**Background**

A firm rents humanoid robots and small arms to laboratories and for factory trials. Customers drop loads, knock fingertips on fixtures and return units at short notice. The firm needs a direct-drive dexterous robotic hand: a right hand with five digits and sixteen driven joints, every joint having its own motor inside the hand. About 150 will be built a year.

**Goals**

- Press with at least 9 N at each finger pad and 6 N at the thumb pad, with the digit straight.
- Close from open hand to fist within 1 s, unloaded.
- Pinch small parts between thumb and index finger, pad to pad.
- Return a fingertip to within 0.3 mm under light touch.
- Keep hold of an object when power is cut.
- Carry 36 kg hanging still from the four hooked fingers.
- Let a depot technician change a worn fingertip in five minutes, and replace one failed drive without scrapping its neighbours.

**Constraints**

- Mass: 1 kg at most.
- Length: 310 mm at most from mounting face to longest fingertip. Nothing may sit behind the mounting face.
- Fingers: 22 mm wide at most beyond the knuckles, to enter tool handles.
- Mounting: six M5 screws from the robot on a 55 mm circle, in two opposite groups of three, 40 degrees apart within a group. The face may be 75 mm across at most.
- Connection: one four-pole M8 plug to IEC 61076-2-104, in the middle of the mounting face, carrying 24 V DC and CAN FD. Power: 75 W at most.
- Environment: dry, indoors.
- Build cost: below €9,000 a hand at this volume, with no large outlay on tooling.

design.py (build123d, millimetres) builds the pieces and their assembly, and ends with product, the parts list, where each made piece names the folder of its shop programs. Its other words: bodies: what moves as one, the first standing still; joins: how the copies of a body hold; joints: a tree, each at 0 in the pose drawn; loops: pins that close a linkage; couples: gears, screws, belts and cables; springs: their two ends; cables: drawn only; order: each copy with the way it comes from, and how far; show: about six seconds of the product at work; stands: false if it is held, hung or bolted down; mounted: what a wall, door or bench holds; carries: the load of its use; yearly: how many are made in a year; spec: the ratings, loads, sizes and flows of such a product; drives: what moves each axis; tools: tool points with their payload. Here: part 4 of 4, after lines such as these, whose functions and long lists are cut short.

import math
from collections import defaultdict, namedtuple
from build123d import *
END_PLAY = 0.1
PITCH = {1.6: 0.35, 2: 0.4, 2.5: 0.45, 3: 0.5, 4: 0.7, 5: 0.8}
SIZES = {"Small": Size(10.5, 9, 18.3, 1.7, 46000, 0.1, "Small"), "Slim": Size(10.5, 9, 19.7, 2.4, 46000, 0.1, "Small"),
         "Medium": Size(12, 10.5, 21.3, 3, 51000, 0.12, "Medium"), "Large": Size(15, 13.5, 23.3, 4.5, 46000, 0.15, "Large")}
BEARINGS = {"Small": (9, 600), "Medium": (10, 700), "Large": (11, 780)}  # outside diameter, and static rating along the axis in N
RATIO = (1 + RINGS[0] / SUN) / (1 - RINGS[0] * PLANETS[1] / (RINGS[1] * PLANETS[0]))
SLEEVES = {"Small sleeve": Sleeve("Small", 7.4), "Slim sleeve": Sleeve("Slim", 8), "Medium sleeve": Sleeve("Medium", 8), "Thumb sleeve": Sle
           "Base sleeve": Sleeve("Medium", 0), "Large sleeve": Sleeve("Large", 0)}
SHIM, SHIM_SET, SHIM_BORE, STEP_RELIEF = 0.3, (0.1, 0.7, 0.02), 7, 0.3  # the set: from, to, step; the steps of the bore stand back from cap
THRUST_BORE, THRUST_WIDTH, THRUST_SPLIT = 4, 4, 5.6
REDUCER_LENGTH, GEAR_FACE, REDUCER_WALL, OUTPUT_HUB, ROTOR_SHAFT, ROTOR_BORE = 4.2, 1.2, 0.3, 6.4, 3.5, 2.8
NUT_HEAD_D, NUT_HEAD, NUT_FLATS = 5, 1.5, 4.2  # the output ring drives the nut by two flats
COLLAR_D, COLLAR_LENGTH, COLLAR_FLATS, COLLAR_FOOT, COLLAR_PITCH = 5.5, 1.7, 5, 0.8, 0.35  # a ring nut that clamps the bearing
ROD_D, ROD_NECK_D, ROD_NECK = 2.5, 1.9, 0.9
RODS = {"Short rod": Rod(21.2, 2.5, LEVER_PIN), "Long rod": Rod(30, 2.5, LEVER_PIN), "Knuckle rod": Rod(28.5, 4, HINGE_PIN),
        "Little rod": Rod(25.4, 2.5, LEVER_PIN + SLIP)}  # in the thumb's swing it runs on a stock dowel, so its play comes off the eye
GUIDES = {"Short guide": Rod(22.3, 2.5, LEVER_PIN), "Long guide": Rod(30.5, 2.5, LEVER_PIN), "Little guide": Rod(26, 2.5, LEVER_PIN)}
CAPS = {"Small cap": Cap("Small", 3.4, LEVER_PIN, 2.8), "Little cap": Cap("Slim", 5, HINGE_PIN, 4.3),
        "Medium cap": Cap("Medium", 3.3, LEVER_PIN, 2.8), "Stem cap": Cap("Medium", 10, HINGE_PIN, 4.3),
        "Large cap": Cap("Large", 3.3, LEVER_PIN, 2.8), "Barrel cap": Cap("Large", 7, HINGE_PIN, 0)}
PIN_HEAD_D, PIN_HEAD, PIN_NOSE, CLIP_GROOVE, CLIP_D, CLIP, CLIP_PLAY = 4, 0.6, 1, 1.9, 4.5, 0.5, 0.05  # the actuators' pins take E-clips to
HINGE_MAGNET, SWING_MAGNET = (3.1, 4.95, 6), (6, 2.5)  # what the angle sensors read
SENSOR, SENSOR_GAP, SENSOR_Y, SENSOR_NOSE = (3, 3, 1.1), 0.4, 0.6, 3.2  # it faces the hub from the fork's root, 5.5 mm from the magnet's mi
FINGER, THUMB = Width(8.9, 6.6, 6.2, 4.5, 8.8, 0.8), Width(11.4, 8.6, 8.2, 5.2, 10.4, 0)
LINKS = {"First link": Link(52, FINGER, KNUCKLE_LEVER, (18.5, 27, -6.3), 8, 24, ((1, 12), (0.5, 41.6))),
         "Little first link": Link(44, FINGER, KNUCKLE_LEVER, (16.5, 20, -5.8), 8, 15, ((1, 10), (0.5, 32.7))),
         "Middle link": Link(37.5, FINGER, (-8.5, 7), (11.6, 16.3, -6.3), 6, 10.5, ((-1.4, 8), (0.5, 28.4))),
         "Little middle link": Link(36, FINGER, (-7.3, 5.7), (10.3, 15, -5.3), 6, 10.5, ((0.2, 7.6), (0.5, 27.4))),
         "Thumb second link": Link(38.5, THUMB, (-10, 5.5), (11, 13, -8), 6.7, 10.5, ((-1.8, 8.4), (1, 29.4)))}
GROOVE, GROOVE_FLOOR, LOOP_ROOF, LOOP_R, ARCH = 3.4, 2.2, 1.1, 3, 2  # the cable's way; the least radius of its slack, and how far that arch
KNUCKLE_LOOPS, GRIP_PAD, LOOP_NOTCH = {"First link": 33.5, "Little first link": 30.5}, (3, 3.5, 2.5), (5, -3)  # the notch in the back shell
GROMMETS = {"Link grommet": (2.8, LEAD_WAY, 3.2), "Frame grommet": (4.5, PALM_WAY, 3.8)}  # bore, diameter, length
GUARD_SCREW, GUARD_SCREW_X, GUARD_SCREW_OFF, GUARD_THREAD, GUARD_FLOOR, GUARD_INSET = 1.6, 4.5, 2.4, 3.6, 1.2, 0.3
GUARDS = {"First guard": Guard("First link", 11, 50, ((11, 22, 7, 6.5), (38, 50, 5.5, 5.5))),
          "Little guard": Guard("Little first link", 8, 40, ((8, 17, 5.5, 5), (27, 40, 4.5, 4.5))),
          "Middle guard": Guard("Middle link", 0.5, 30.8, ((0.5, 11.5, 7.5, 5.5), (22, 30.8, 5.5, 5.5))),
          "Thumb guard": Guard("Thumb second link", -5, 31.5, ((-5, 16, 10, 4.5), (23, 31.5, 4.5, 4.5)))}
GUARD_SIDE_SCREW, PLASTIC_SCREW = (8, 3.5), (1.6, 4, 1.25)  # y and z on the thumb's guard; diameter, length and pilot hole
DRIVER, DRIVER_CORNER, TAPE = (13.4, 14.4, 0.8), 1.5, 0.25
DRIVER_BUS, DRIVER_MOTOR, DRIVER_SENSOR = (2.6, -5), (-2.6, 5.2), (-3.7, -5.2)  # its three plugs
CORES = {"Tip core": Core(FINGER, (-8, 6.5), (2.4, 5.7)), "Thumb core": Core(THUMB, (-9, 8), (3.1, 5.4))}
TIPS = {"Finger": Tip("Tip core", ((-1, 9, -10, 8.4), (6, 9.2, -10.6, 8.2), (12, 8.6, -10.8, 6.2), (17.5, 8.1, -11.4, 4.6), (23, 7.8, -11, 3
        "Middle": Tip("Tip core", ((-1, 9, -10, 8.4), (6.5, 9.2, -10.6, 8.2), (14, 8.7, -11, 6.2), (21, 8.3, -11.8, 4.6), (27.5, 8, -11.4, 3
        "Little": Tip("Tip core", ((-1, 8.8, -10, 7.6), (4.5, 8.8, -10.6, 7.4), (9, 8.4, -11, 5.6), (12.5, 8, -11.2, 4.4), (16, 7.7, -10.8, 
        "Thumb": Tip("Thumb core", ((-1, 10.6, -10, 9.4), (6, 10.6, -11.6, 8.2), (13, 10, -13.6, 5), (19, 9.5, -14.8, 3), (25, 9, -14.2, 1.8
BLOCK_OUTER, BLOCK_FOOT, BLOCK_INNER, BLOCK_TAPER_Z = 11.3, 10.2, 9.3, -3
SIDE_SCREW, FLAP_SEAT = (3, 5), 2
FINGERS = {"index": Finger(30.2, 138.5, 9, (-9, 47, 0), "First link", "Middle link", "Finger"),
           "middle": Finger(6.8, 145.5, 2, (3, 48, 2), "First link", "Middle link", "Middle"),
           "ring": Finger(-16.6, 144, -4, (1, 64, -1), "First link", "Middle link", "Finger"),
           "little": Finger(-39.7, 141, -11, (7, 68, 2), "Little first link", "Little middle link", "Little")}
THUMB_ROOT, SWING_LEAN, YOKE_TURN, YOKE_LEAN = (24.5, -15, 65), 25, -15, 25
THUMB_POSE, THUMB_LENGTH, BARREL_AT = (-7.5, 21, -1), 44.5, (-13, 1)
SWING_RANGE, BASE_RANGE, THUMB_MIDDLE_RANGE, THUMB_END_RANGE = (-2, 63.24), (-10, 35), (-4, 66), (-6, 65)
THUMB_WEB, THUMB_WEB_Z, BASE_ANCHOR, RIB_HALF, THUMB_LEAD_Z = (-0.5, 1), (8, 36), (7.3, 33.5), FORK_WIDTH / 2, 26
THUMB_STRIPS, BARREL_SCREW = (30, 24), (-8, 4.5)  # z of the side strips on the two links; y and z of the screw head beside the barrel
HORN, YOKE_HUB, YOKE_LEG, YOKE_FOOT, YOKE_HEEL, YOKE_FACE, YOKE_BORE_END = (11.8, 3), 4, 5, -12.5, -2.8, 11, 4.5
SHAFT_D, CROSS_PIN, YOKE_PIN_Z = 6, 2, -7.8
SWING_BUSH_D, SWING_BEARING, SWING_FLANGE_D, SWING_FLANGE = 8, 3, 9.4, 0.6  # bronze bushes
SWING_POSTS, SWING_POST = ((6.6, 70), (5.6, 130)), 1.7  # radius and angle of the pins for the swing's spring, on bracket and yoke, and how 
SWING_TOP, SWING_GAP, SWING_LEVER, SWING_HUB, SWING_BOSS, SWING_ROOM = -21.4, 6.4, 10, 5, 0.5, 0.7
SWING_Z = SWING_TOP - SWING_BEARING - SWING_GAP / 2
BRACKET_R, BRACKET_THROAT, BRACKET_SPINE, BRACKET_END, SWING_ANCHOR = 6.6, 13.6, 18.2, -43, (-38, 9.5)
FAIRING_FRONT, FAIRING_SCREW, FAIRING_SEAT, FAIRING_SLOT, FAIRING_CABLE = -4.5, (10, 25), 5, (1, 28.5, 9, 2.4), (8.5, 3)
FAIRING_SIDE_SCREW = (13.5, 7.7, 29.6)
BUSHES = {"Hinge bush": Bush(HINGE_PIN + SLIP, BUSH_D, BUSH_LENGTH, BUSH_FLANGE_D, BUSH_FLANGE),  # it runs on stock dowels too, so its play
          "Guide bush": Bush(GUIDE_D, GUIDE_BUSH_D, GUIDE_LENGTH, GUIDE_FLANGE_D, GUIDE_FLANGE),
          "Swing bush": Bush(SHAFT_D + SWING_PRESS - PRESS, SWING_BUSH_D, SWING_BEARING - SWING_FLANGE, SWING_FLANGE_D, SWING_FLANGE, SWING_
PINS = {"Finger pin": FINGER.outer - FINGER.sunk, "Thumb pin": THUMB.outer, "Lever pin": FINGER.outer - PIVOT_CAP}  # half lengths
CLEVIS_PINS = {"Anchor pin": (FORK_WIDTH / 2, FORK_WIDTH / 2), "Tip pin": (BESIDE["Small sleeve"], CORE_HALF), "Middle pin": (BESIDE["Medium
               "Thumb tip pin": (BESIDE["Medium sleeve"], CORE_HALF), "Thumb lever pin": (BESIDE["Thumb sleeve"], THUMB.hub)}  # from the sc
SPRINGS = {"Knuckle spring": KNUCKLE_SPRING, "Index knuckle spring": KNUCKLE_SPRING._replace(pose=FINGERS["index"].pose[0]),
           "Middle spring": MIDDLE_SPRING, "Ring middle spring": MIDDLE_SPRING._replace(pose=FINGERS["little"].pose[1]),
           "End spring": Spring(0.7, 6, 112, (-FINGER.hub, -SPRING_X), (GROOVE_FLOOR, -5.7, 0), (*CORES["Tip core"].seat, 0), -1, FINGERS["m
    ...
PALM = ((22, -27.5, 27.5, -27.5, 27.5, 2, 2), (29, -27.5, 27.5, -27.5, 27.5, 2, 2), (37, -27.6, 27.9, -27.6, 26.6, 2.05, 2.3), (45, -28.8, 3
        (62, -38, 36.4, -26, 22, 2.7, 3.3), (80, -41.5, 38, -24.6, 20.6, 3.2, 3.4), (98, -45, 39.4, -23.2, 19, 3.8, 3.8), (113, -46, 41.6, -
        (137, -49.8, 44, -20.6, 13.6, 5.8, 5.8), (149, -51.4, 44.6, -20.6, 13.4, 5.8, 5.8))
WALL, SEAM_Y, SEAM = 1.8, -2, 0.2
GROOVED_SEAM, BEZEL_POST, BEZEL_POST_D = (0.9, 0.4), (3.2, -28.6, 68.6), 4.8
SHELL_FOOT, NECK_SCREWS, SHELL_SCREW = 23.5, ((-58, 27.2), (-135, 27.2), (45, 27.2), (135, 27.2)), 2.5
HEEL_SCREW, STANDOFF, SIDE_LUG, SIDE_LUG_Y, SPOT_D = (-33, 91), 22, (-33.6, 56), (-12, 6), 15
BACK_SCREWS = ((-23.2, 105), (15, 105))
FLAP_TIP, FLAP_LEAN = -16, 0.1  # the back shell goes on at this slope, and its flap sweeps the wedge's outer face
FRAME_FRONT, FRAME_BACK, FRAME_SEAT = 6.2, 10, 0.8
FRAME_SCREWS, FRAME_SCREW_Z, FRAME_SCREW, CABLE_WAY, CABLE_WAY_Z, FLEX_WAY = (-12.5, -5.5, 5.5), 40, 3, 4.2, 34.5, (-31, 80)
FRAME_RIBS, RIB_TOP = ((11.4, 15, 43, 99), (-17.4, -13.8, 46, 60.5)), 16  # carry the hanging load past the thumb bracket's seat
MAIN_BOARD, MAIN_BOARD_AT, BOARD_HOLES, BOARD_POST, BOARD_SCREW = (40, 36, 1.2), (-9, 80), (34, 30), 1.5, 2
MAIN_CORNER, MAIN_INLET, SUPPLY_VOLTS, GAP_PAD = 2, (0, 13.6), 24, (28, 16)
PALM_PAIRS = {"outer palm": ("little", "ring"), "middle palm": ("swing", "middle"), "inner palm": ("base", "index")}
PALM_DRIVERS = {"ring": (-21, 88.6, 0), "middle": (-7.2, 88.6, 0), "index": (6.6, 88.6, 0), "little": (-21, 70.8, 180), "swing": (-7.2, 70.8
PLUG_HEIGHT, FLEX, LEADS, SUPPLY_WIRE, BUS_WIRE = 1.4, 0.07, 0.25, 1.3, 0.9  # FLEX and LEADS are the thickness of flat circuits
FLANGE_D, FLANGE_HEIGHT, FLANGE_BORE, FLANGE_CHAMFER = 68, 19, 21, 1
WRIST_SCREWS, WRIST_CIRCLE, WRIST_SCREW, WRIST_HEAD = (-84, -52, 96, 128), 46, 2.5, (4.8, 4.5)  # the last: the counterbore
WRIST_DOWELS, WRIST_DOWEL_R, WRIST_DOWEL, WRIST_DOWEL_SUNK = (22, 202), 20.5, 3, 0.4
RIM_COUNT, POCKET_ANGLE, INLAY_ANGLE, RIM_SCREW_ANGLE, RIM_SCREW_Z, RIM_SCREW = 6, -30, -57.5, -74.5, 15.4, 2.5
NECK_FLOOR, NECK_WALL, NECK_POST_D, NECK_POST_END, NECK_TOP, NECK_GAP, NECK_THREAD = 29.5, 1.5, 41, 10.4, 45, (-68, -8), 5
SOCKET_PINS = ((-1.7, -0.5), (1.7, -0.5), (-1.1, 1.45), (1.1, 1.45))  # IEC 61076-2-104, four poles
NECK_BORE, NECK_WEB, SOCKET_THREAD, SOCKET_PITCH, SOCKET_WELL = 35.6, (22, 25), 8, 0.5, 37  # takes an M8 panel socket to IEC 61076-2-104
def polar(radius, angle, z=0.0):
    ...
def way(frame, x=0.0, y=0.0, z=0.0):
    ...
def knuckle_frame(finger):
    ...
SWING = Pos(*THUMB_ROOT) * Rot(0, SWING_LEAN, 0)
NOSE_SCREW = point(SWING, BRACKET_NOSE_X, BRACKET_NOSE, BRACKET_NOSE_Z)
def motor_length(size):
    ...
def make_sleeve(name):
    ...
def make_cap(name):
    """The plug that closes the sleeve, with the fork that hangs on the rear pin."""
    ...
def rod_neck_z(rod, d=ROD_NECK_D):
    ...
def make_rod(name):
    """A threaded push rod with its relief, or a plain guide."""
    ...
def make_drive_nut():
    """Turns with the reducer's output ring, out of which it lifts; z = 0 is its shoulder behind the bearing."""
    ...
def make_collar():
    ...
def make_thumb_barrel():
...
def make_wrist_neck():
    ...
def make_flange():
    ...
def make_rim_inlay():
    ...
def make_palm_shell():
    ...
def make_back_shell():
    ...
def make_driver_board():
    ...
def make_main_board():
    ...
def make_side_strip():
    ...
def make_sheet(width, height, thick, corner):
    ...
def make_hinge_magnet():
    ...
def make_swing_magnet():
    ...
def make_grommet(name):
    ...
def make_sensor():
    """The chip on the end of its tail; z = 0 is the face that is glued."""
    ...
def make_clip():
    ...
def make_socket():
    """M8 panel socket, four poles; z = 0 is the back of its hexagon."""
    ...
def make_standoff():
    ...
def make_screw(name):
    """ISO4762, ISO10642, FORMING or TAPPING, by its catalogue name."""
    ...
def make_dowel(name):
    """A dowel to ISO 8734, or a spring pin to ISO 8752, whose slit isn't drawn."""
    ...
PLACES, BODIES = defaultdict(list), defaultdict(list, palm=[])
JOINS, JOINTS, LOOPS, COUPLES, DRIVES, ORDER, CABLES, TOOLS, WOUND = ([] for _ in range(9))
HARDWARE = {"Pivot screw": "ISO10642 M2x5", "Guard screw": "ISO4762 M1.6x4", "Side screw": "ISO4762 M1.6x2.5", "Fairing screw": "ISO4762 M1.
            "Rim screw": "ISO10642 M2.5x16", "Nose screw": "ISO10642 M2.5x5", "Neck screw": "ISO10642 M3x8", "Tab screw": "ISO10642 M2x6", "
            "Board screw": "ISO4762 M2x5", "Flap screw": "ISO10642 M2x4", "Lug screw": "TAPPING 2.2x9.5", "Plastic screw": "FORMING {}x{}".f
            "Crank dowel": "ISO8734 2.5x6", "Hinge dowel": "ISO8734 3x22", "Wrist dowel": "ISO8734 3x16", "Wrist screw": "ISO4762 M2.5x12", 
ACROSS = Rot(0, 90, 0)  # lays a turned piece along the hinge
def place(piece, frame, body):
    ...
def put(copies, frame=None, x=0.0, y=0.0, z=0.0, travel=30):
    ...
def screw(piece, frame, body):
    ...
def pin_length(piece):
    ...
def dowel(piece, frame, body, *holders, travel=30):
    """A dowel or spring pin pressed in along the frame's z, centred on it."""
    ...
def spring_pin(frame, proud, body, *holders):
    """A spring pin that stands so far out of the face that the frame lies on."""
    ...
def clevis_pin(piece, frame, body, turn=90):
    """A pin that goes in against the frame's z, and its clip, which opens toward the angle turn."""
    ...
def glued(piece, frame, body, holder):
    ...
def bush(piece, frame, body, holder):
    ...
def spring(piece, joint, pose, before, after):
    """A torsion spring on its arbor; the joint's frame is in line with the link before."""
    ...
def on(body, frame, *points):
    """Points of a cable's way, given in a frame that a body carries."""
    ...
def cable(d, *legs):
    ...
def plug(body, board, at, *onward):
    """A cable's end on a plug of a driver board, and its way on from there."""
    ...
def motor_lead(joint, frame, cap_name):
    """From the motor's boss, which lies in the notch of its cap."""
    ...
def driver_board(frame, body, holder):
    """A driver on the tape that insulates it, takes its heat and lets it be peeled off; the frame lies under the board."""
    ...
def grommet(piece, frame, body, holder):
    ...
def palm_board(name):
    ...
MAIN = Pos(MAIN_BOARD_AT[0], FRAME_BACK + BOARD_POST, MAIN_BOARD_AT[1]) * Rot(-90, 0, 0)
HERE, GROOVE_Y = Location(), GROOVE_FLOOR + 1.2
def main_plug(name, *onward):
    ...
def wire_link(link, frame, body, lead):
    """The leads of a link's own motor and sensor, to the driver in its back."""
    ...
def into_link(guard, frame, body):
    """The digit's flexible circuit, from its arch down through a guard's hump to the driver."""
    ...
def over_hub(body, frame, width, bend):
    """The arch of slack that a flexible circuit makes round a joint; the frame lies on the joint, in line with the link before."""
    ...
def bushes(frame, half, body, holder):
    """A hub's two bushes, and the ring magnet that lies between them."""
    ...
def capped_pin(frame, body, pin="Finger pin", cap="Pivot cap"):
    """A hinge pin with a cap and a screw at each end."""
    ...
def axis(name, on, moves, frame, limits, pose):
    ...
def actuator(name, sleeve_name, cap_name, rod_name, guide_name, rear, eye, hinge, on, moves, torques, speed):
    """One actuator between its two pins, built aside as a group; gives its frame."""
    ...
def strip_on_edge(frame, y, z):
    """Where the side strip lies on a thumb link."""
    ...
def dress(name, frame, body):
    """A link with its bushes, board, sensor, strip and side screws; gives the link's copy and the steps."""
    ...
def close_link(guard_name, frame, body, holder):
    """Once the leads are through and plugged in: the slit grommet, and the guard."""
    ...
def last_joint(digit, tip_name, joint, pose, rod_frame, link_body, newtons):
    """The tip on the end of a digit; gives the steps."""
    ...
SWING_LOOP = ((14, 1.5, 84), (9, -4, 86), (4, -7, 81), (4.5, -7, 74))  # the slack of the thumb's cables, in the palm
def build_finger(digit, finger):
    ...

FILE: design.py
def build_thumb():
    second, core = LINKS["Thumb second link"], CORES["Thumb core"]
    yoke = SWING * Rot(0, 0, YOKE_TURN) * Rot(0, YOKE_LEAN, 0)
    one = yoke * Rot(THUMB_POSE[0], 0, 0)
    joint = one * Pos(0, 0, THUMB_LENGTH)
    two = joint * Rot(THUMB_POSE[1], 0, 0)
    three = two * Pos(0, 0, second.length) * Rot(THUMB_POSE[2], 0, 0)
    middle = SWING * Pos(0, 0, SWING_Z)
    lever_at = middle * Rot(0, 0, SWING_TURN)
    bodies, hinge = ["palm", "thumb yoke", "thumb first link", "thumb second link", "thumb tip"], way(yoke, x=1)
    names = ["thumb swing", "thumb base", "thumb middle joint", "thumb end joint"]
    for k, (frame, limits, pose) in enumerate(zip((middle * ACROSS, one, two, three), (SWING_RANGE, BASE_RANGE, THUMB_MIDDLE_RANGE, THUMB_END_RANGE), (0, *THUMB_POSE))):
        axis(names[k], bodies[k], bodies[k + 1], frame, limits, pose)
    anchor, crank, horn, rib = middle * Pos(*SWING_ANCHOR, 0), lever_at * Pos(0, SWING_LEVER, 0), yoke * Pos(0, *HORN), one * Pos(0, *BASE_ANCHOR)
    barrel, pin, last = one * Pos(0, *BARREL_AT), two * Pos(0, *second.lever), three * Pos(0, *core.lever)
    drives = [actuator(names[0], "Large sleeve", "Large cap", "Little rod", None, anchor.position, crank.position, way(SWING, z=1), bodies[0], bodies[1], (0.9, 1.2), 89),
              actuator(names[1], "Base sleeve", "Medium cap", "Short rod", None, horn.position, rib.position, hinge, bodies[1], bodies[2], (0.9, 1.2), 115),
              actuator(names[2], "Thumb sleeve", "Barrel cap", "Long rod", "Long guide", barrel.position, pin.position, hinge, bodies[2], bodies[3], (0.6, 0.8), 115),
              actuator(names[3], "Medium sleeve", "Medium cap", "Short rod", "Short guide", pin.position, last.position, hinge, bodies[3], bodies[4], (0.4, 0.6), 115)]
    yoke_copy, shaft = place("Thumb yoke", yoke, bodies[1]), place("Swing shaft", SWING, bodies[1])
    JOINS.append([shaft, yoke_copy, "glue"])  # retaining compound, which sets after the cross pin has clocked the shaft
    ORDER.append({"group": "yoke", "steps": [put(yoke_copy), *bushes(yoke, THUMB.hub, bodies[1], yoke_copy), spring("Thumb base spring", yoke, THUMB_POSE[0], *bodies[1:3]),
                                             spring_pin(SWING * Pos(polar(*SWING_POSTS[1], -YOKE_FACE)) * Rot(180, 0, 0), SWING_POST, bodies[1], yoke_copy), put(shaft, SWING, z=-1, travel=12),
                                             dowel("Cross pin", yoke * YOKE_SHAFT * Pos(0, 0, YOKE_PIN_Z) * Rot(90, 0, 0), bodies[1], yoke_copy, shaft, travel=12),
                                             spring("Swing spring", SWING * ACROSS, 0, *bodies[:2]), put("@thumb base actuator", drives[1], z=1, travel=12), *clevis_pin("Anchor pin", horn * ACROSS, bodies[1], -90)]})
    second_copy, second_steps = dress("Thumb second link", two, bodies[3])
    ORDER.append({"group": "thumb second", "steps": [*second_steps, spring("Thumb middle spring", joint, THUMB_POSE[1], *bodies[2:4])]})
    link, web_y = place("Thumb first link", one, bodies[2]), sum(THUMB_WEB) / 2
    driver = one * Pos(0, THUMB_WEB[0] - TAPE, THUMB_WEB_Z[0] + 0.5 + DRIVER[1] / 2) * Rot(90, 0, 180)
    front_sensor, back_sensor = one * Pos(0, web_y, THUMB_LENGTH - sensor_root(THUMB.lug)), one * Pos(0, web_y, sensor_root(YOKE_HUB)) * Rot(0, 180, 0)
    ORDER.append({"group": "thumb digit", "steps": [
        put(link), *driver_board(driver, bodies[2], link), glued("Angle sensor", front_sensor, bodies[2], link), glued("Angle sensor", back_sensor, bodies[2], link),
        glued("Side strip", strip_on_edge(one, FAIRING_FRONT, THUMB_STRIPS[0]), bodies[2], link), grommet("Link grommet", one * Pos(0, web_y - GROMMETS["Link grommet"][2] / 2 - 0.4, THUMB_LEAD_Z), bodies[2], link),
        screw("Side screw", one * Pos(THUMB.outer, *BARREL_SCREW) * ACROSS, bodies[2]), put("@yoke", one, y=1, z=-0.3, travel=40), dowel("Hinge dowel", one * ACROSS, bodies[2], link), *clevis_pin("Anchor pin", rib * ACROSS, bodies[2], -90),
        put("@thumb middle joint actuator", one, y=-1), *capped_pin(barrel, bodies[2], "Thumb pin"), put(place("Thumb fairing", one, bodies[2]), one, y=1),
        *(screw("Fairing screw", one * Pos(s * FAIRING_SCREW[0], THUMB.lug + FAIRING_SEAT, FAIRING_SCREW[1]) * Rot(-90, 0, 0), bodies[2]) for s in (1, -1)),
        screw("Plastic screw", one * Pos(FAIRING_SIDE_SCREW) * ACROSS * Pos(0, 0, -PLASTIC_SCREW[0]), bodies[2]),
        put("@thumb second", drives[2], z=1), *capped_pin(two, bodies[2], "Thumb pin", "Thumb cap"), put("@thumb end joint actuator", two, y=-1, z=1), *clevis_pin("Thumb lever pin", pin * ACROSS, bodies[3]),
        *last_joint("thumb", "Thumb", two * Pos(0, 0, second.length), THUMB_POSE[2], drives[3], bodies[3], 7), *close_link("Thumb guard", two, bodies[3], second_copy),
        screw("Plastic screw", two * Pos(THUMB.outer - GUARD_INSET - PLASTIC_SCREW[0], *GUARD_SIDE_SCREW) * ACROSS, bodies[3])]})
    bracket, lever = place("Thumb bracket", middle, "palm"), place("Swing lever", lever_at, bodies[1])
    swing_sensor = middle * Pos(0, SWING_FLANGE_D / 2 + SENSOR[1] / 2 + END_PLAY, -BRACKET_HALF) * Rot(0, 180, 0)
    steps = [put(bracket), glued("Angle sensor", swing_sensor, "palm", bracket), spring_pin(middle * Pos(polar(*SWING_POSTS[0], BRACKET_HALF)), SWING_POST, "palm", bracket),
             {"put": ["@thumb swing actuator"], "path": [way(middle, y=-1) * 11, way(middle, x=-1) * 8, way(middle, y=-1) * 30]}, put(lever, middle, x=1), dowel("Crank dowel", crank, bodies[1], lever, travel=12),
             *(bush("Swing bush", middle * Rot(turn, 0, 0) * Pos(0, 0, BRACKET_HALF), "palm", bracket) for turn in (0, 180)),
             *clevis_pin("Anchor pin", anchor, "palm"), put("@thumb digit", SWING, z=1), dowel("Cross pin", lever_at * ACROSS, bodies[1], lever, shaft, travel=15)]
    JOINS.append([magnet := place("Swing magnet", middle * Pos(0, 0, -SWING_GAP / 2 - SWING_BEARING), bodies[1]), shaft, "glue"])
    ORDER.append({"group": "thumb", "steps": [*steps, put(magnet, SWING, z=-1, travel=8)]})

    (hy, hz), web, z, edge = FAIRING_CABLE, THUMB_WEB[1], THUMB_LEAD_Z, SENSOR[1] / 2
    inside = lambda shift: on(bodies[2], one, *((x, hy + shift, hz) for x in (-15.5, -13, -10.5)))
    loop = lambda shift: on("palm", HERE, *((x + shift, y, height + shift) for x, y, height in SWING_LOOP))
    through_web = on(bodies[2], one, (-3.5, web + 1, z), (-0.8, web + 0.6, z), (-0.4, -1.8, z), (-0.6, -3.2, z - 1.8))
    cable(FLEX, main_plug("thumb", (2, 0, 2)), on("palm", HERE, (13, RIB_TOP + 0.8, 73), (16.3, 15, 75), (16.3, 8, 80)), loop(0), inside(0),
          on(bodies[2], one, (-7.8, 6.6, 8), (-7.4, 4, 14), (-6.5, web + 1.2, 22)), through_web, plug(bodies[2], driver, DRIVER_BUS))
    cable(FLEX, plug(bodies[2], driver, DRIVER_BUS), on(bodies[2], one, (0.4, -3.4, z - 1.5), (0.5, -1.8, z + 0.3), (-0.3, web + 0.5, z + 0.5), (-2.8, web + 0.8, z + 1.4), (-6.2, web + 1.6, 30), (-6.2, 4.6, 36), (-3.5, THUMB.lug + ARCH, 40)),
          over_hub(bodies[2], joint, THUMB, THUMB_POSE[1])[:2], on(bodies[3], two, (0.3, THUMB.lug + ARCH, 2.5)), into_link(GUARDS["Thumb guard"], two, bodies[3]))
    wire_link(second, two, bodies[3], motor_lead(names[3], drives[3], "Medium cap"))
    cable(LEADS, motor_lead(names[2], drives[2], "Barrel cap"), on(bodies[2], one, (0.3, -5.6, 5.8), (1, -3.8, 7.2)), plug(bodies[2], driver, DRIVER_MOTOR))
    cable(FLEX, on(bodies[2], front_sensor, (0, -edge, 0.5), (0, -edge - 0.5, 0.2), (0.5, -edge - 0.6, -1.5)), on(bodies[2], one, (3.4, -2.4, z)), plug(bodies[2], driver, DRIVER_SENSOR))
    cable(LEADS, motor_lead(names[1], drives[1], "Medium cap"), on(bodies[1], yoke, (-2, 15.6, 3.6), (-6.5, 13, 2)), inside(0.8)[::-1], loop(0.8)[::-1], on("palm", HERE, (14.5, 1, 74), (13, 1.5, 67)),
          plug("palm", palm_board("base"), DRIVER_MOTOR))
    cable(FLEX, on(bodies[2], back_sensor, (0, edge, 0.5), (0, edge + 0.5, 0.2), (0.5, edge + 0.3, -1.5)), on(bodies[2], one, (-3, web + 0.6, 12), (-6.8, web + 2.4, 12), (-7.8, 6.8, 6)), inside(-0.8)[::-1], loop(-0.8)[::-1],
          plug("palm", palm_board("base"), DRIVER_SENSOR))
    cable(LEADS, motor_lead(names[0], drives[0], "Large cap"), on("palm", middle, (-37, 3.8, 0.4), (-39, 4.5, 7), (-33, 12, 10)), plug("palm", palm_board("swing"), DRIVER_MOTOR, (0, 1, 1.5))[::-1])
    cable(FLEX, on("palm", swing_sensor, (0, edge, 0.5), (1, edge + 3, 0.5)), on("palm", middle, (-7, 15.8, -6.8), (-9, 15.6, -3), (-9, 15.6, 6)), on("palm", HERE, (-1, 2, 62)),
          plug("palm", palm_board("swing"), DRIVER_SENSOR, (0, 3, 1.2))[::-1])


def build_palm():
    front, back = Rot(90, 0, 0), Rot(-90, 0, 0)
    flange, neck, frame = (place(piece, HERE, "palm") for piece in ("Flange", "Wrist neck", "Palm frame"))
    ORDER.extend([put(neck), put(place("Socket", Pos(0, 0, NECK_WEB[0]), "palm"), HERE, z=-1), put(frame, HERE, z=1)])
    ORDER.extend(screw("Neck screw", Pos(x, FRAME_FRONT + FRAME_SEAT, FRAME_SCREW_Z) * front, "palm") for x in FRAME_SCREWS)
    for name in PALM_DRIVERS:
        ORDER.extend(driver_board(palm_board(name), "palm", frame))
    ORDER.extend(grommet("Frame grommet", Pos(x, FRAME_FRONT, z), "palm", frame) | {"from": [0, -1, 0]} for x, z in frame_ways())
    ORDER.extend(put(f"@{digit} finger", HERE, y=-1, travel=110) for digit in FINGERS)
    ORDER.append({"put": ["@thumb"], "path": [[0, -2.5, 0], [0, -2.5, 4], [0, -60, 0]]})
    ORDER.extend(screw("Frame screw", Pos(x, FRAME_BACK, z) * back, "palm") for x, z in digit_screws())
    board_y = FRAME_BACK + BOARD_POST
    JOINS.append([gap_pad := place("Gap pad", MAIN * Pos(0, 0, -BOARD_POST), "palm"), frame, "glue"])
    ORDER.extend([put(gap_pad, HERE, y=1), put(place("Main board", MAIN, "palm"), HERE, y=1)])
    ORDER.extend(screw("Board screw", Pos(x, board_y + MAIN_BOARD[2], z) * back, "palm") for x, z in board_holes())
    ORDER.append(put(place("Standoff", Pos(HEEL_SCREW[0], FRAME_FRONT, HEEL_SCREW[1]) * front, "palm"), HERE, y=-1))
    ORDER.append(put(place("Palm shell", HERE, "palm"), HERE, y=-1, travel=60))
    ORDER.append(screw("Shell screw", Pos(HEEL_SCREW[0], FRAME_FRONT - STANDOFF - 2, HEEL_SCREW[1]) * front, "palm"))
    ORDER.append(screw("Nose screw", Pos(NOSE_SCREW + Vector(0, -2, 0)) * front, "palm"))
    ORDER.append(screw("Plastic screw", Pos(BEZEL_POST) * front, "palm"))
    ORDER.append(put(place("Back shell", HERE, "palm"), HERE, x=FLAP_LEAN, y=1, travel=50))
    ORDER.extend(screw("Shell screw", Pos(x, FRAME_BACK + 2.4, z) * back, "palm") for x, z in BACK_SCREWS)
    ORDER.append(screw("Lug screw", Pos(SIDE_LUG[0], SEAM_Y - 4.5, SIDE_LUG[1]) * front, "palm"))
    ORDER.append(screw("Flap screw", knuckle_frame(FINGERS["index"]) * Pos(BLOCK_OUTER + FLAP_SEAT, *SIDE_SCREW) * ACROSS, "palm"))
    ORDER.extend(screw("Tab screw", Rot(0, 0, angle) * Pos(PALM[0][2], 0, z) * ACROSS, "palm") for angle, z in NECK_SCREWS)
    under = Rot(180, 0, 0)
    dowels = [dowel("Wrist dowel", Pos(polar(WRIST_DOWEL_R, angle, WRIST_DOWEL_SUNK + pin_length("Wrist dowel") / 2)) * under, "palm", flange, travel=20) for angle in WRIST_DOWELS]
    ORDER.extend([{"group": "flange", "steps": [put(flange), *dowels]}, put("@flange", HERE, z=-1)])
    ORDER.extend(screw("Wrist screw", Pos(polar(WRIST_CIRCLE / 2, angle, WRIST_HEAD[1])) * under, "palm") for angle in WRIST_SCREWS)
    ORDER.extend(screw("Rim screw", Rot(0, 0, angle) * Pos(FLANGE_D / 2 - 0.1, 0, RIM_SCREW_Z) * ACROSS, "palm") for angle in rim_angles(RIM_SCREW_ANGLE))
    for angle in rim_angles(INLAY_ANGLE):
        JOINS.append([inlay := place("Rim inlay", Rot(0, 0, angle), "palm"), flange, "glue"])
        ORDER.append(put(inlay, Rot(0, 0, angle), x=1, travel=8))

    for (x, y), pin in zip(SOCKET_PINS, (-0.75, 0.75, -2.25, 2.25)):
        side, level = math.copysign(0.75, x), CABLE_WAY_Z + (0.7 if y < 0 else -0.7)
        low, high, turns = FRAME_FRONT + 0.3 - y, FRAME_SCREW_Z + 0.5 - level, [math.radians(a) for a in (0, 30, 60, 90)]  # radii of the two bends
        bends = [(x + (side - x) * t / turns[-1], y + low * (1 - math.cos(t)), level - low * (1 - math.sin(t))) for t in turns[1:]]
        bends += [(side, FRAME_BACK - 1 + high * math.sin(t), level + high * (1 - math.cos(t))) for t in turns]
        cable(SUPPLY_WIRE if x > 0 else BUS_WIRE, on("palm", HERE, (x, y, NECK_WEB[0] + 6.5), *bends, (side, bends[-1][1], NECK_TOP + 1)), on("palm", MAIN * Pos(*MAIN_INLET, MAIN_BOARD[2] + 1), (pin, 9, 0), (pin, 3.6, 0)))
    for k, (name, pair) in enumerate(PALM_PAIRS.items()):
        (x, z), shift = FLEX_WAY, 1 - k
        near, far = (plug("palm", palm_board(driver), DRIVER_BUS) for driver in pair)
        cable(FLEX, main_plug(name, (-2.5, 0, 0)), on("palm", HERE, (x, 12.3, z + shift), (x, FRAME_BACK - 1, z + shift), (x + 0.3, FRAME_FRONT - 0.5, z + shift), (x + 3, 3.4 - 0.3 * k, z),
                                                    (PALM_DRIVERS[pair[0]][0] - 4.5, 3.2 - 0.3 * k, z - 1)), near)
        cable(FLEX, near, far)


for digit, finger in FINGERS.items():
    build_finger(digit, finger)
build_thumb()
build_palm()


def copies(piece, shape):
    return [frame * shape for frame in PLACES[piece]]


def hardware(piece):
    return copies(piece, (make_dowel if "ISO87" in HARDWARE[piece] else make_screw)(HARDWARE[piece]))


if __name__ == "__main__":
    assembly = Compound(children=[
        *copies("Small sleeve", make_sleeve("Small sleeve")),  # Small sleeve
        *copies("Slim sleeve", make_sleeve("Slim sleeve")),  # Slim sleeve
        *copies("Medium sleeve", make_sleeve("Medium sleeve")),  # Medium sleeve
        *copies("Thumb sleeve", make_sleeve("Thumb sleeve")),  # Thumb sleeve
        *copies("Base sleeve", make_sleeve("Base sleeve")),  # Base sleeve
        *copies("Large sleeve", make_sleeve("Large sleeve")),  # Large sleeve
        *copies("Small cap", make_cap("Small cap")),  # Small cap
        *copies("Little cap", make_cap("Little cap")),  # Little cap
        *copies("Medium cap", make_cap("Medium cap")),  # Medium cap
        *copies("Stem cap", make_cap("Stem cap")),  # Stem cap
        *copies("Large cap", make_cap("Large cap")),  # Large cap
        *copies("Barrel cap", make_cap("Barrel cap")),  # Barrel cap
        *copies("Small stator", make_stator("Small")),  # Small stator
        *copies("Small rotor", make_rotor("Small")),  # Small rotor
        *copies("Small ring gear", make_ring_gear("Small")),  # Small ring gear
        *copies("Slim stator", make_stator("Slim")),  # Slim stator
        *copies("Slim rotor", make_rotor("Slim")),  # Slim rotor

        *copies("Slim ring gear", make_ring_gear("Slim")),  # Slim ring gear
        *copies("Medium stator", make_stator("Medium")),  # Medium stator
        *copies("Medium rotor", make_rotor("Medium")),  # Medium rotor
        *copies("Medium ring gear", make_ring_gear("Medium")),  # Medium ring gear
        *copies("Large stator", make_stator("Large")),  # Large stator
        *copies("Large rotor", make_rotor("Large")),  # Large rotor
        *copies("Large ring gear", make_ring_gear("Large")),  # Large ring gear
        *copies("Small outer ring", make_outer_ring("Small")),  # Small outer ring
        *copies("Small inner ring", make_inner_ring()),  # Small inner ring
        *copies("Medium outer ring", make_outer_ring("Medium")),  # Medium outer ring
        *copies("Medium inner ring", make_inner_ring()),  # Medium inner ring
        *copies("Large outer ring", make_outer_ring("Large")),  # Large outer ring
        *copies("Large inner ring", make_inner_ring()),  # Large inner ring
        *copies("Small shim", make_shim("Small")),  # Small shim
        *copies("Medium shim", make_shim("Medium")),  # Medium shim
        *copies("Large shim", make_shim("Large")),  # Large shim
        *copies("Drive nut", make_drive_nut()),  # Drive nut
        *copies("Collar", make_collar()),  # Collar
        *copies("Short rod", make_rod("Short rod")),  # Short rod
        *copies("Little rod", make_rod("Little rod")),  # Little rod
        *copies("Long rod", make_rod("Long rod")),  # Long rod
        *copies("Knuckle rod", make_rod("Knuckle rod")),  # Knuckle rod
        *copies("Short guide", make_rod("Short guide")),  # Short guide
        *copies("Little guide", make_rod("Little guide")),  # Little guide
        *copies("Long guide", make_rod("Long guide")),  # Long guide
        *copies("Hinge bush", make_bush("Hinge bush")),  # Hinge bush
        *copies("Guide bush", make_bush("Guide bush")),  # Guide bush
        *copies("Swing bush", make_bush("Swing bush")),  # Swing bush
        *copies("Anchor pin", make_clevis_pin("Anchor pin")),  # Anchor pin
        *copies("Tip pin", make_clevis_pin("Tip pin")),  # Tip pin
        *copies("Middle pin", make_clevis_pin("Middle pin")),  # Middle pin
        *copies("Thumb tip pin", make_clevis_pin("Thumb tip pin")),  # Thumb tip pin
        *copies("Thumb lever pin", make_clevis_pin("Thumb lever pin")),  # Thumb lever pin
        *copies("Clip", make_clip()),  # Clip
        *copies("Finger pin", make_pin("Finger pin")),  # Finger pin
        *copies("Lever pin", make_pin("Lever pin")),  # Lever pin
        *copies("Thumb pin", make_pin("Thumb pin")),  # Thumb pin
        *copies("Pivot cap", make_pivot_cap(FINGER)),  # Pivot cap
        *copies("Thumb cap", make_pivot_cap(THUMB)),  # Thumb cap
        *copies("Knuckle spring", make_spring("Knuckle spring")),  # Knuckle spring
        *copies("Index knuckle spring", make_spring("Index knuckle spring")),  # Index knuckle spring
        *copies("Middle spring", make_spring("Middle spring")),  # Middle spring
        *copies("Ring middle spring", make_spring("Ring middle spring")),  # Ring middle spring
        *copies("End spring", make_spring("End spring")),  # End spring
        *copies("Swing spring", make_spring("Swing spring")),  # Swing spring
        *copies("Thumb base spring", make_spring("Thumb base spring")),  # Thumb base spring
        *copies("Thumb middle spring", make_spring("Thumb middle spring")),  # Thumb middle spring
        *copies("Thumb end spring", make_spring("Thumb end spring")),  # Thumb end spring
        *copies("First link", make_link("First link")),  # First link
        *copies("Little first link", make_link("Little first link")),  # Little first link
        *copies("Middle link", make_link("Middle link")),  # Middle link
        *copies("Little middle link", make_link("Little middle link")),  # Little middle link
        *copies("Thumb second link", make_link("Thumb second link")),  # Thumb second link
        *copies("First guard", make_guard("First guard")),  # First guard
        *copies("Little guard", make_guard("Little guard")),  # Little guard
        *copies("Middle guard", make_guard("Middle guard")),  # Middle guard
        *copies("Thumb guard", make_guard("Thumb guard")),  # Thumb guard
        *copies("Side strip", make_side_strip()),  # Side strip
        *copies("Tip core", make_core("Tip core")),  # Tip core
        *copies("Thumb core", make_core("Thumb core")),  # Thumb core
        *copies("Finger tip shell", make_tip_shell("Finger")),  # Finger tip shell
        *copies("Finger pad", make_pad("Finger")),  # Finger pad
        *copies("Middle tip shell", make_tip_shell("Middle")),  # Middle tip shell
        *copies("Middle pad", make_pad("Middle")),  # Middle pad
        *copies("Little tip shell", make_tip_shell("Little")),  # Little tip shell
        *copies("Little pad", make_pad("Little")),  # Little pad
        *copies("Thumb tip shell", make_tip_shell("Thumb")),  # Thumb tip shell
        *copies("Thumb pad", make_pad("Thumb")),  # Thumb pad
        *copies("Knuckle block", make_knuckle_block()),  # Knuckle block
        *copies("Knuckle cover", make_knuckle_cover()),  # Knuckle cover
        *copies("Grip strap", make_grip_strap()),  # Grip strap
        *copies("Grip pad", make_sheet(*GRIP_PAD, 0)),  # Grip pad
        *copies("Thumb first link", make_thumb_first_link()),  # Thumb first link
        *copies("Thumb barrel", make_thumb_barrel()),  # Thumb barrel
        *copies("Thumb fairing", make_thumb_fairing()),  # Thumb fairing
        *copies("Thumb yoke", make_thumb_yoke()),  # Thumb yoke
        *copies("Swing shaft", make_swing_shaft()),  # Swing shaft
        *copies("Swing lever", make_swing_lever()),  # Swing lever
        *copies("Thumb bracket", make_thumb_bracket()),  # Thumb bracket
        *copies("Palm frame", make_palm_frame()),  # Palm frame
        *copies("Wrist neck", make_wrist_neck()),  # Wrist neck
        *copies("Flange", make_flange()),  # Flange
        *copies("Rim inlay", make_rim_inlay()),  # Rim inlay
        *copies("Palm shell", make_palm_shell()),  # Palm shell
        *copies("Back shell", make_back_shell()),  # Back shell
        *copies("Main board", make_main_board()),  # Main board
        *copies("Driver board", make_driver_board()),  # Driver board
        *copies("Driver tape", make_sheet(*DRIVER[:2], TAPE, DRIVER_CORNER)),  # Driver tape
        *copies("Gap pad", make_sheet(*GAP_PAD, BOARD_POST, 0)),  # Gap pad
        *copies("Angle sensor", make_sensor()),  # Angle sensor
        *copies("Hinge magnet", make_hinge_magnet()),  # Hinge magnet
        *copies("Swing magnet", make_swing_magnet()),  # Swing magnet
        *copies("Link grommet", make_grommet("Link grommet")),  # Link grommet
        *copies("Frame grommet", make_grommet("Frame grommet")),  # Frame grommet
        *copies("Socket", make_socket()),  # Socket
        *copies("Standoff", make_standoff()),  # Standoff
        *hardware("Pivot screw"),  # Pivot screw
        *hardware("Guard screw"),  # Guard screw
        *hardware("Side screw"),  # Side screw
        *hardware("Plastic screw"),  # Plastic screw
        *hardware("Tip screw"),  # Tip screw
        *hardware("Fairing screw"),  # Fairing screw
        *hardware("Frame screw"),  # Frame screw
        *hardware("Neck screw"),  # Neck screw
        *hardware("Board screw"),  # Board screw
        *hardware("Shell screw"),  # Shell screw
        *hardware("Nose screw"),  # Nose screw
        *hardware("Lug screw"),  # Lug screw
        *hardware("Flap screw"),  # Flap screw
        *hardware("Tab screw"),  # Tab screw
        *hardware("Rim screw"),  # Rim screw
        *hardware("Wrist screw"),  # Wrist screw
        *hardware("Wrist dowel"),  # Wrist dowel
        *hardware("Hinge dowel"),  # Hinge dowel
        *hardware("Crank dowel"),  # Crank dowel
        *hardware("Cross pin"),  # Cross pin
        *hardware("Spring pin"),  # Spring pin
    ])

ALUMINIUM, STRONG, STAINLESS, BRONZE, COVER = "aluminium 6061-T6", "aluminium 7075-T6", "stainless steel 303", "phosphor bronze", "ASA"
BLACK, CARBON, STEEL = "black anodised", "#1d1f21 paint", "stainless steel"
DARK_SCREWS = ("Shell screw", "Nose screw", "Lug screw", "Tab screw", "Tip screw")
MADE = [(["Flange"], ALUMINIUM, "aluminium"), (["Wrist neck"], ALUMINIUM, BLACK),
        ([*SLEEVES, *LINKS, *CORES, "Palm frame", "Knuckle block", "Thumb first link", "Thumb yoke", "Thumb bracket", "Swing lever"], STRONG, BLACK),
        ([*CAPS, "Collar", "Pivot cap", "Thumb cap", "Thumb barrel"], STAINLESS, STEEL), ([*PINS, *CLEVIS_PINS], "stainless steel 420", STEEL),
        ([*RODS, *GUIDES, "Swing shaft"], "alloy steel 42CrMo4", "nickel"), (["Drive nut", *BUSHES], BRONZE, "bronze"), (list(SPRINGS), "stainless spring steel 301", STEEL), (["Side strip", "Grip strap"], "stainless steel 304", STEEL),
        (["Palm shell", "Back shell", "Thumb fairing", *(f"{tip} tip shell" for tip in TIPS)], COVER, CARBON), (list(GUARDS), COVER, "black plastic"),
        (["Knuckle cover"], "ABS", "#34383b plastic"), (["Rim inlay"], "ABS", "black plastic"), ([f"{tip} pad" for tip in TIPS], "silicone", "#7f8c8f rubber"),
        (["Main board", "Driver board"], "FR4", "black plastic")]
PIECES = {name: {"folder": name.lower().replace(" ", "_"), "material": material, "finish": finish} for names, material, finish in MADE for name in names}
PIECES |= {name: {"bought": standard, "finish": "blackened steel" if name in DARK_SCREWS else STEEL} for name, standard in HARDWARE.items()}
PIECES |= {name: {"bought": f"hardened dowel pin {standard}, m6, type A", "material": "bearing steel 100Cr6", "finish": "steel"} for name, standard in HARDWARE.items() if "8734" in standard}
PIECES |= {name: {"bought": f"slotted spring pin {standard}", "material": "stainless spring steel 301", "finish": STEEL} for name, standard in HARDWARE.items() if "8752" in standard}
PIECES["Clip"] = {"bought": f"DIN6799 {CLIP_GROOVE}", "finish": "blackened steel"}
for name in [name for name, coil in SPRINGS.items() if coil.wire < 1]:
    PIECES[name]["flexible"] = True


def thread(male, d, start, end, pitch=None):
    return {"male": male, "d": d, "pitch": pitch or PITCH[d], "from": start, "to": end}


# Gearmotors and bearings are built to order by makers of micro drives, and no catalogue has these sizes; windings, planets and balls aren't drawn
for kind, size in SIZES.items():
    unit = (f"brushless motor and planetary reducer {size.bore} x {motor_length(size) + REDUCER_LENGTH:.1f}, hollow shaft, slotted, {SUPPLY_VOLTS} V, {size.rpm} rpm, {size.torque} mN m peak, "
            f"Hall sensors, Wolfrom stage {RATIO:.1f}:1, module {size.module}")
    area = size.bore ** 2
    PIECES |= {f"{kind} {part}": {"bought": unit, "material": "steel", "finish": finish, "grams": round(grams, 1)} for part, finish, grams in (
        ("stator", "copper", area * (0.0042 * motor_length(size) + 0.011)), ("rotor", "blackened steel", 0.0014 * area * motor_length(size) + 0.1), ("ring gear", "steel", 0.0066 * area))}
for kind, (d, rating) in BEARINGS.items():
    unit = f"four-point contact ball bearing {THRUST_BORE} x {d} x {THRUST_WIDTH}, {rating} N static along the axis"
    PIECES |= {f"{kind} {part}": {"bought": unit, "material": "steel", "finish": "steel", "grams": round(grams, 1)} for part, grams in (("outer ring", 0.011 * d ** 2), ("inner ring", 0.3))}
    PIECES[f"{kind} shim"] = {"bought": "precision shim ring {} x {} x {}, from a set of {} to {} in steps of {}".format(SHIM_BORE, shim_d(kind), SHIM, *SHIM_SET), "material": "stainless spring steel 301", "finish": STEEL}
PIECES["Plastic screw"] = {"bought": "thread-forming screw for plastics {} x {}, socket head".format(*PLASTIC_SCREW), "material": "stainless steel 304", "finish": STEEL,
                           "threads": [thread(True, PLASTIC_SCREW[0], [0, 0, 0], [0, 0, -PLASTIC_SCREW[1]], -0.67)]}
PIECES["Drive nut"]["threads"] = [thread(False, ROD_D, [0, 0, -NUT_HEAD], [0, 0, THRUST_WIDTH + COLLAR_LENGTH]),
                                  thread(True, THRUST_BORE, [0, 0, THRUST_WIDTH - 2 * COLLAR_PITCH], [0, 0, THRUST_WIDTH + COLLAR_LENGTH], COLLAR_PITCH)]
PIECES["Collar"]["threads"] = [thread(False, THRUST_BORE, [0, 0, 0], [0, 0, COLLAR_LENGTH], COLLAR_PITCH)]
for name, rod in RODS.items():
    PIECES[name]["threads"] = [thread(True, ROD_D, [0, 0, -rod.length], [0, 0, rod_neck_z(rod) - ROD_NECK])]
PIECES |= {name: {"bought": f"slit silicone grommet sleeve {outer} x {inner} x {length}", "material": "silicone", "finish": "black rubber"} for name, (inner, outer, length) in GROMMETS.items()}
PIECES |= {"Driver tape": {"bought": f"insulating thermal tape {TAPE}, adhesive on both sides", "material": "acrylic", "finish": "grey plastic"},
           "Gap pad": {"bought": f"self-adhesive thermal gap pad {GAP_PAD[0]} x {GAP_PAD[1]} x {BOARD_POST}", "material": "silicone", "finish": "grey rubber", "grams": 1.6},
           "Grip pad": {"bought": "self-adhesive silicone pad {} x {} x {}, 30 Shore A".format(*GRIP_PAD), "material": "silicone", "finish": "black rubber"},
           "Hinge magnet": {"bought": "NdFeB ring magnet {1} x {0} x {2}, magnetised across".format(*HINGE_MAGNET), "material": "steel", "finish": "nickel"},
           "Swing magnet": {"bought": "NdFeB disc magnet {} x {}, magnetised across".format(*SWING_MAGNET), "material": "steel", "finish": "nickel"},
           "Angle sensor": {"bought": "three-axis Hall angle sensor on a flexible tail, I2C, 3.3 V, 80 mT, {} x {} x {}".format(*SENSOR), "material": "plastic", "finish": "black plastic", "grams": 0.05}}
PIECES["Socket"] = {"bought": "M8 panel socket, 4 poles, A-coded, 30 V 4 A", "material": "brass", "finish": "nickel", "grams": 4, "threads": [thread(True, SOCKET_THREAD, [0, 0, 0], [0, 0, 5], SOCKET_PITCH)]}
PIECES["Standoff"] = {"bought": "hexagon standoff M2.5 x 22, male-female", "material": "aluminium", "finish": "aluminium", "grams": 1.2,
                      "threads": [thread(True, SHELL_SCREW, [0, 0, 0], [0, 0, -4]), thread(False, SHELL_SCREW, [0, 0, STANDOFF], [0, 0, STANDOFF - 7])]}
PIECES = {name: PIECES[name] for name in PLACES}


def gesture(seconds, fingers, thumb):
    move = {f"thumb {joint}": angle - pose for joint, angle, pose in zip(("swing", "base", "middle joint", "end joint"), thumb, (0, *THUMB_POSE))}
    for (digit, finger), angles in zip(FINGERS.items(), fingers * (4 // len(fingers))):
        move |= {f"{digit} {joint}": angle - pose for joint, angle, pose in zip(("knuckle", "middle joint", "end joint"), angles, finger.pose)}
    return {"move": move, "seconds": seconds}


product = {
    "name": "Direct-drive dexterous hand, right, 16 axes",
    "yearly": 150,
    # Every fixed thread in metal is locked with anaerobic compound, and the rods and pins are greased; neither is listed under joins
    # A drive's torques are those at its shortest lever arm. Reducer (0.8) and screw (0.31) give 55 N of thrust for each mN m of the motor, and the driver's current limit sets the peak,
    # below the motor's own. Both torques are for short duty: a grip is made in under a second, and then the screw holds it without current. The speed is the mean over the range without load.
    "pieces": PIECES, "bodies": BODIES, "joins": JOINS, "joints": JOINTS, "loops": LOOPS, "couples": COUPLES, "drives": DRIVES, "tools": TOOLS, "springs": WOUND, "order": ORDER,
    "spec": {"grams": 888, "volts": SUPPLY_VOLTS, "watts": 75},
    # Rails: 24 V, 3.1 A from the host through the M8 socket, two 1.3 mm wires and a 4 A fuse, straight to the drivers; a bulk capacitor and a brake chopper take what the motors give back.
    # 3.3 V, 0.1 A from a converter on the main board for the controller, its oscillator and the CAN FD port (two 0.9 mm wires).
    # Each of the plugs J2 to J9 of the main board has a 1.5 A fuse, and carries 24 V and the one-wire bus to two drivers: one flexible circuit for each digit, three for the palm.
    # Each of the 16 motors (0.8 A at most in a phase, on three 0.3 A contacts; 0.7 A from the rail at most, 0.25 A stalled) and its Hall sensors hang on J2 of their own driver board
    # by one flat lead; each of the 16 angle sensors on J3 of the same board, which makes its own 3.3 V. All 16 stalled in a grip draw about 2.2 A, and the controller keeps the sum under 3.1 A.
    # A driver measures the current on 0.75 ohm, and can limit it anywhere from 0.13 to 0.83 A; the axes' peaks take 0.29 to 0.78 A, which is 0.22 to 0.59 V on the bridge's reference.
    # The screws lock themselves, so there are no brakes; the host's stop button cuts the 24 V.
    # Where they flex, the circuits are one layer of 12 um rolled copper on the neutral axis: 0.2 % of strain at LOOP_R.
    # Each stretch of a flexible circuit is listed as a cable of its own, and the plugs on their ends aren't drawn
    "cables": CABLES,
    # 36 kg hung in the hooked fingers: the handle lies on the end joints' actuators, whose guides carry it to the pins
    "carries": [{"on": [BODIES[f"{digit} end joint case"][0] for digit in FINGERS], "newtons": 353, "way": [0, 0, 1]}],
    "stands": False, "mounted": ["Flange-1"],
    "show": [gesture(1, [(0, 0, 0)], (0, -8, 0, 0)),  # opens flat
             gesture(1.4, [(48.5, 39, 37.5), (20, 14, 12), (12, 10, 8), (6, 8, 4)], (28, 32.5, 4.5, -4)),  # pinches, pad to pad
             gesture(0.8, [(5, 10, 5)], (10, -8, 0, 0)),
             gesture(1.6, [(50, 65, 45)], (4, -6, 10, 50)),  # grips a handle
             gesture(1.2, [finger.pose for finger in FINGERS.values()], (0, *THUMB_POSE))],
}
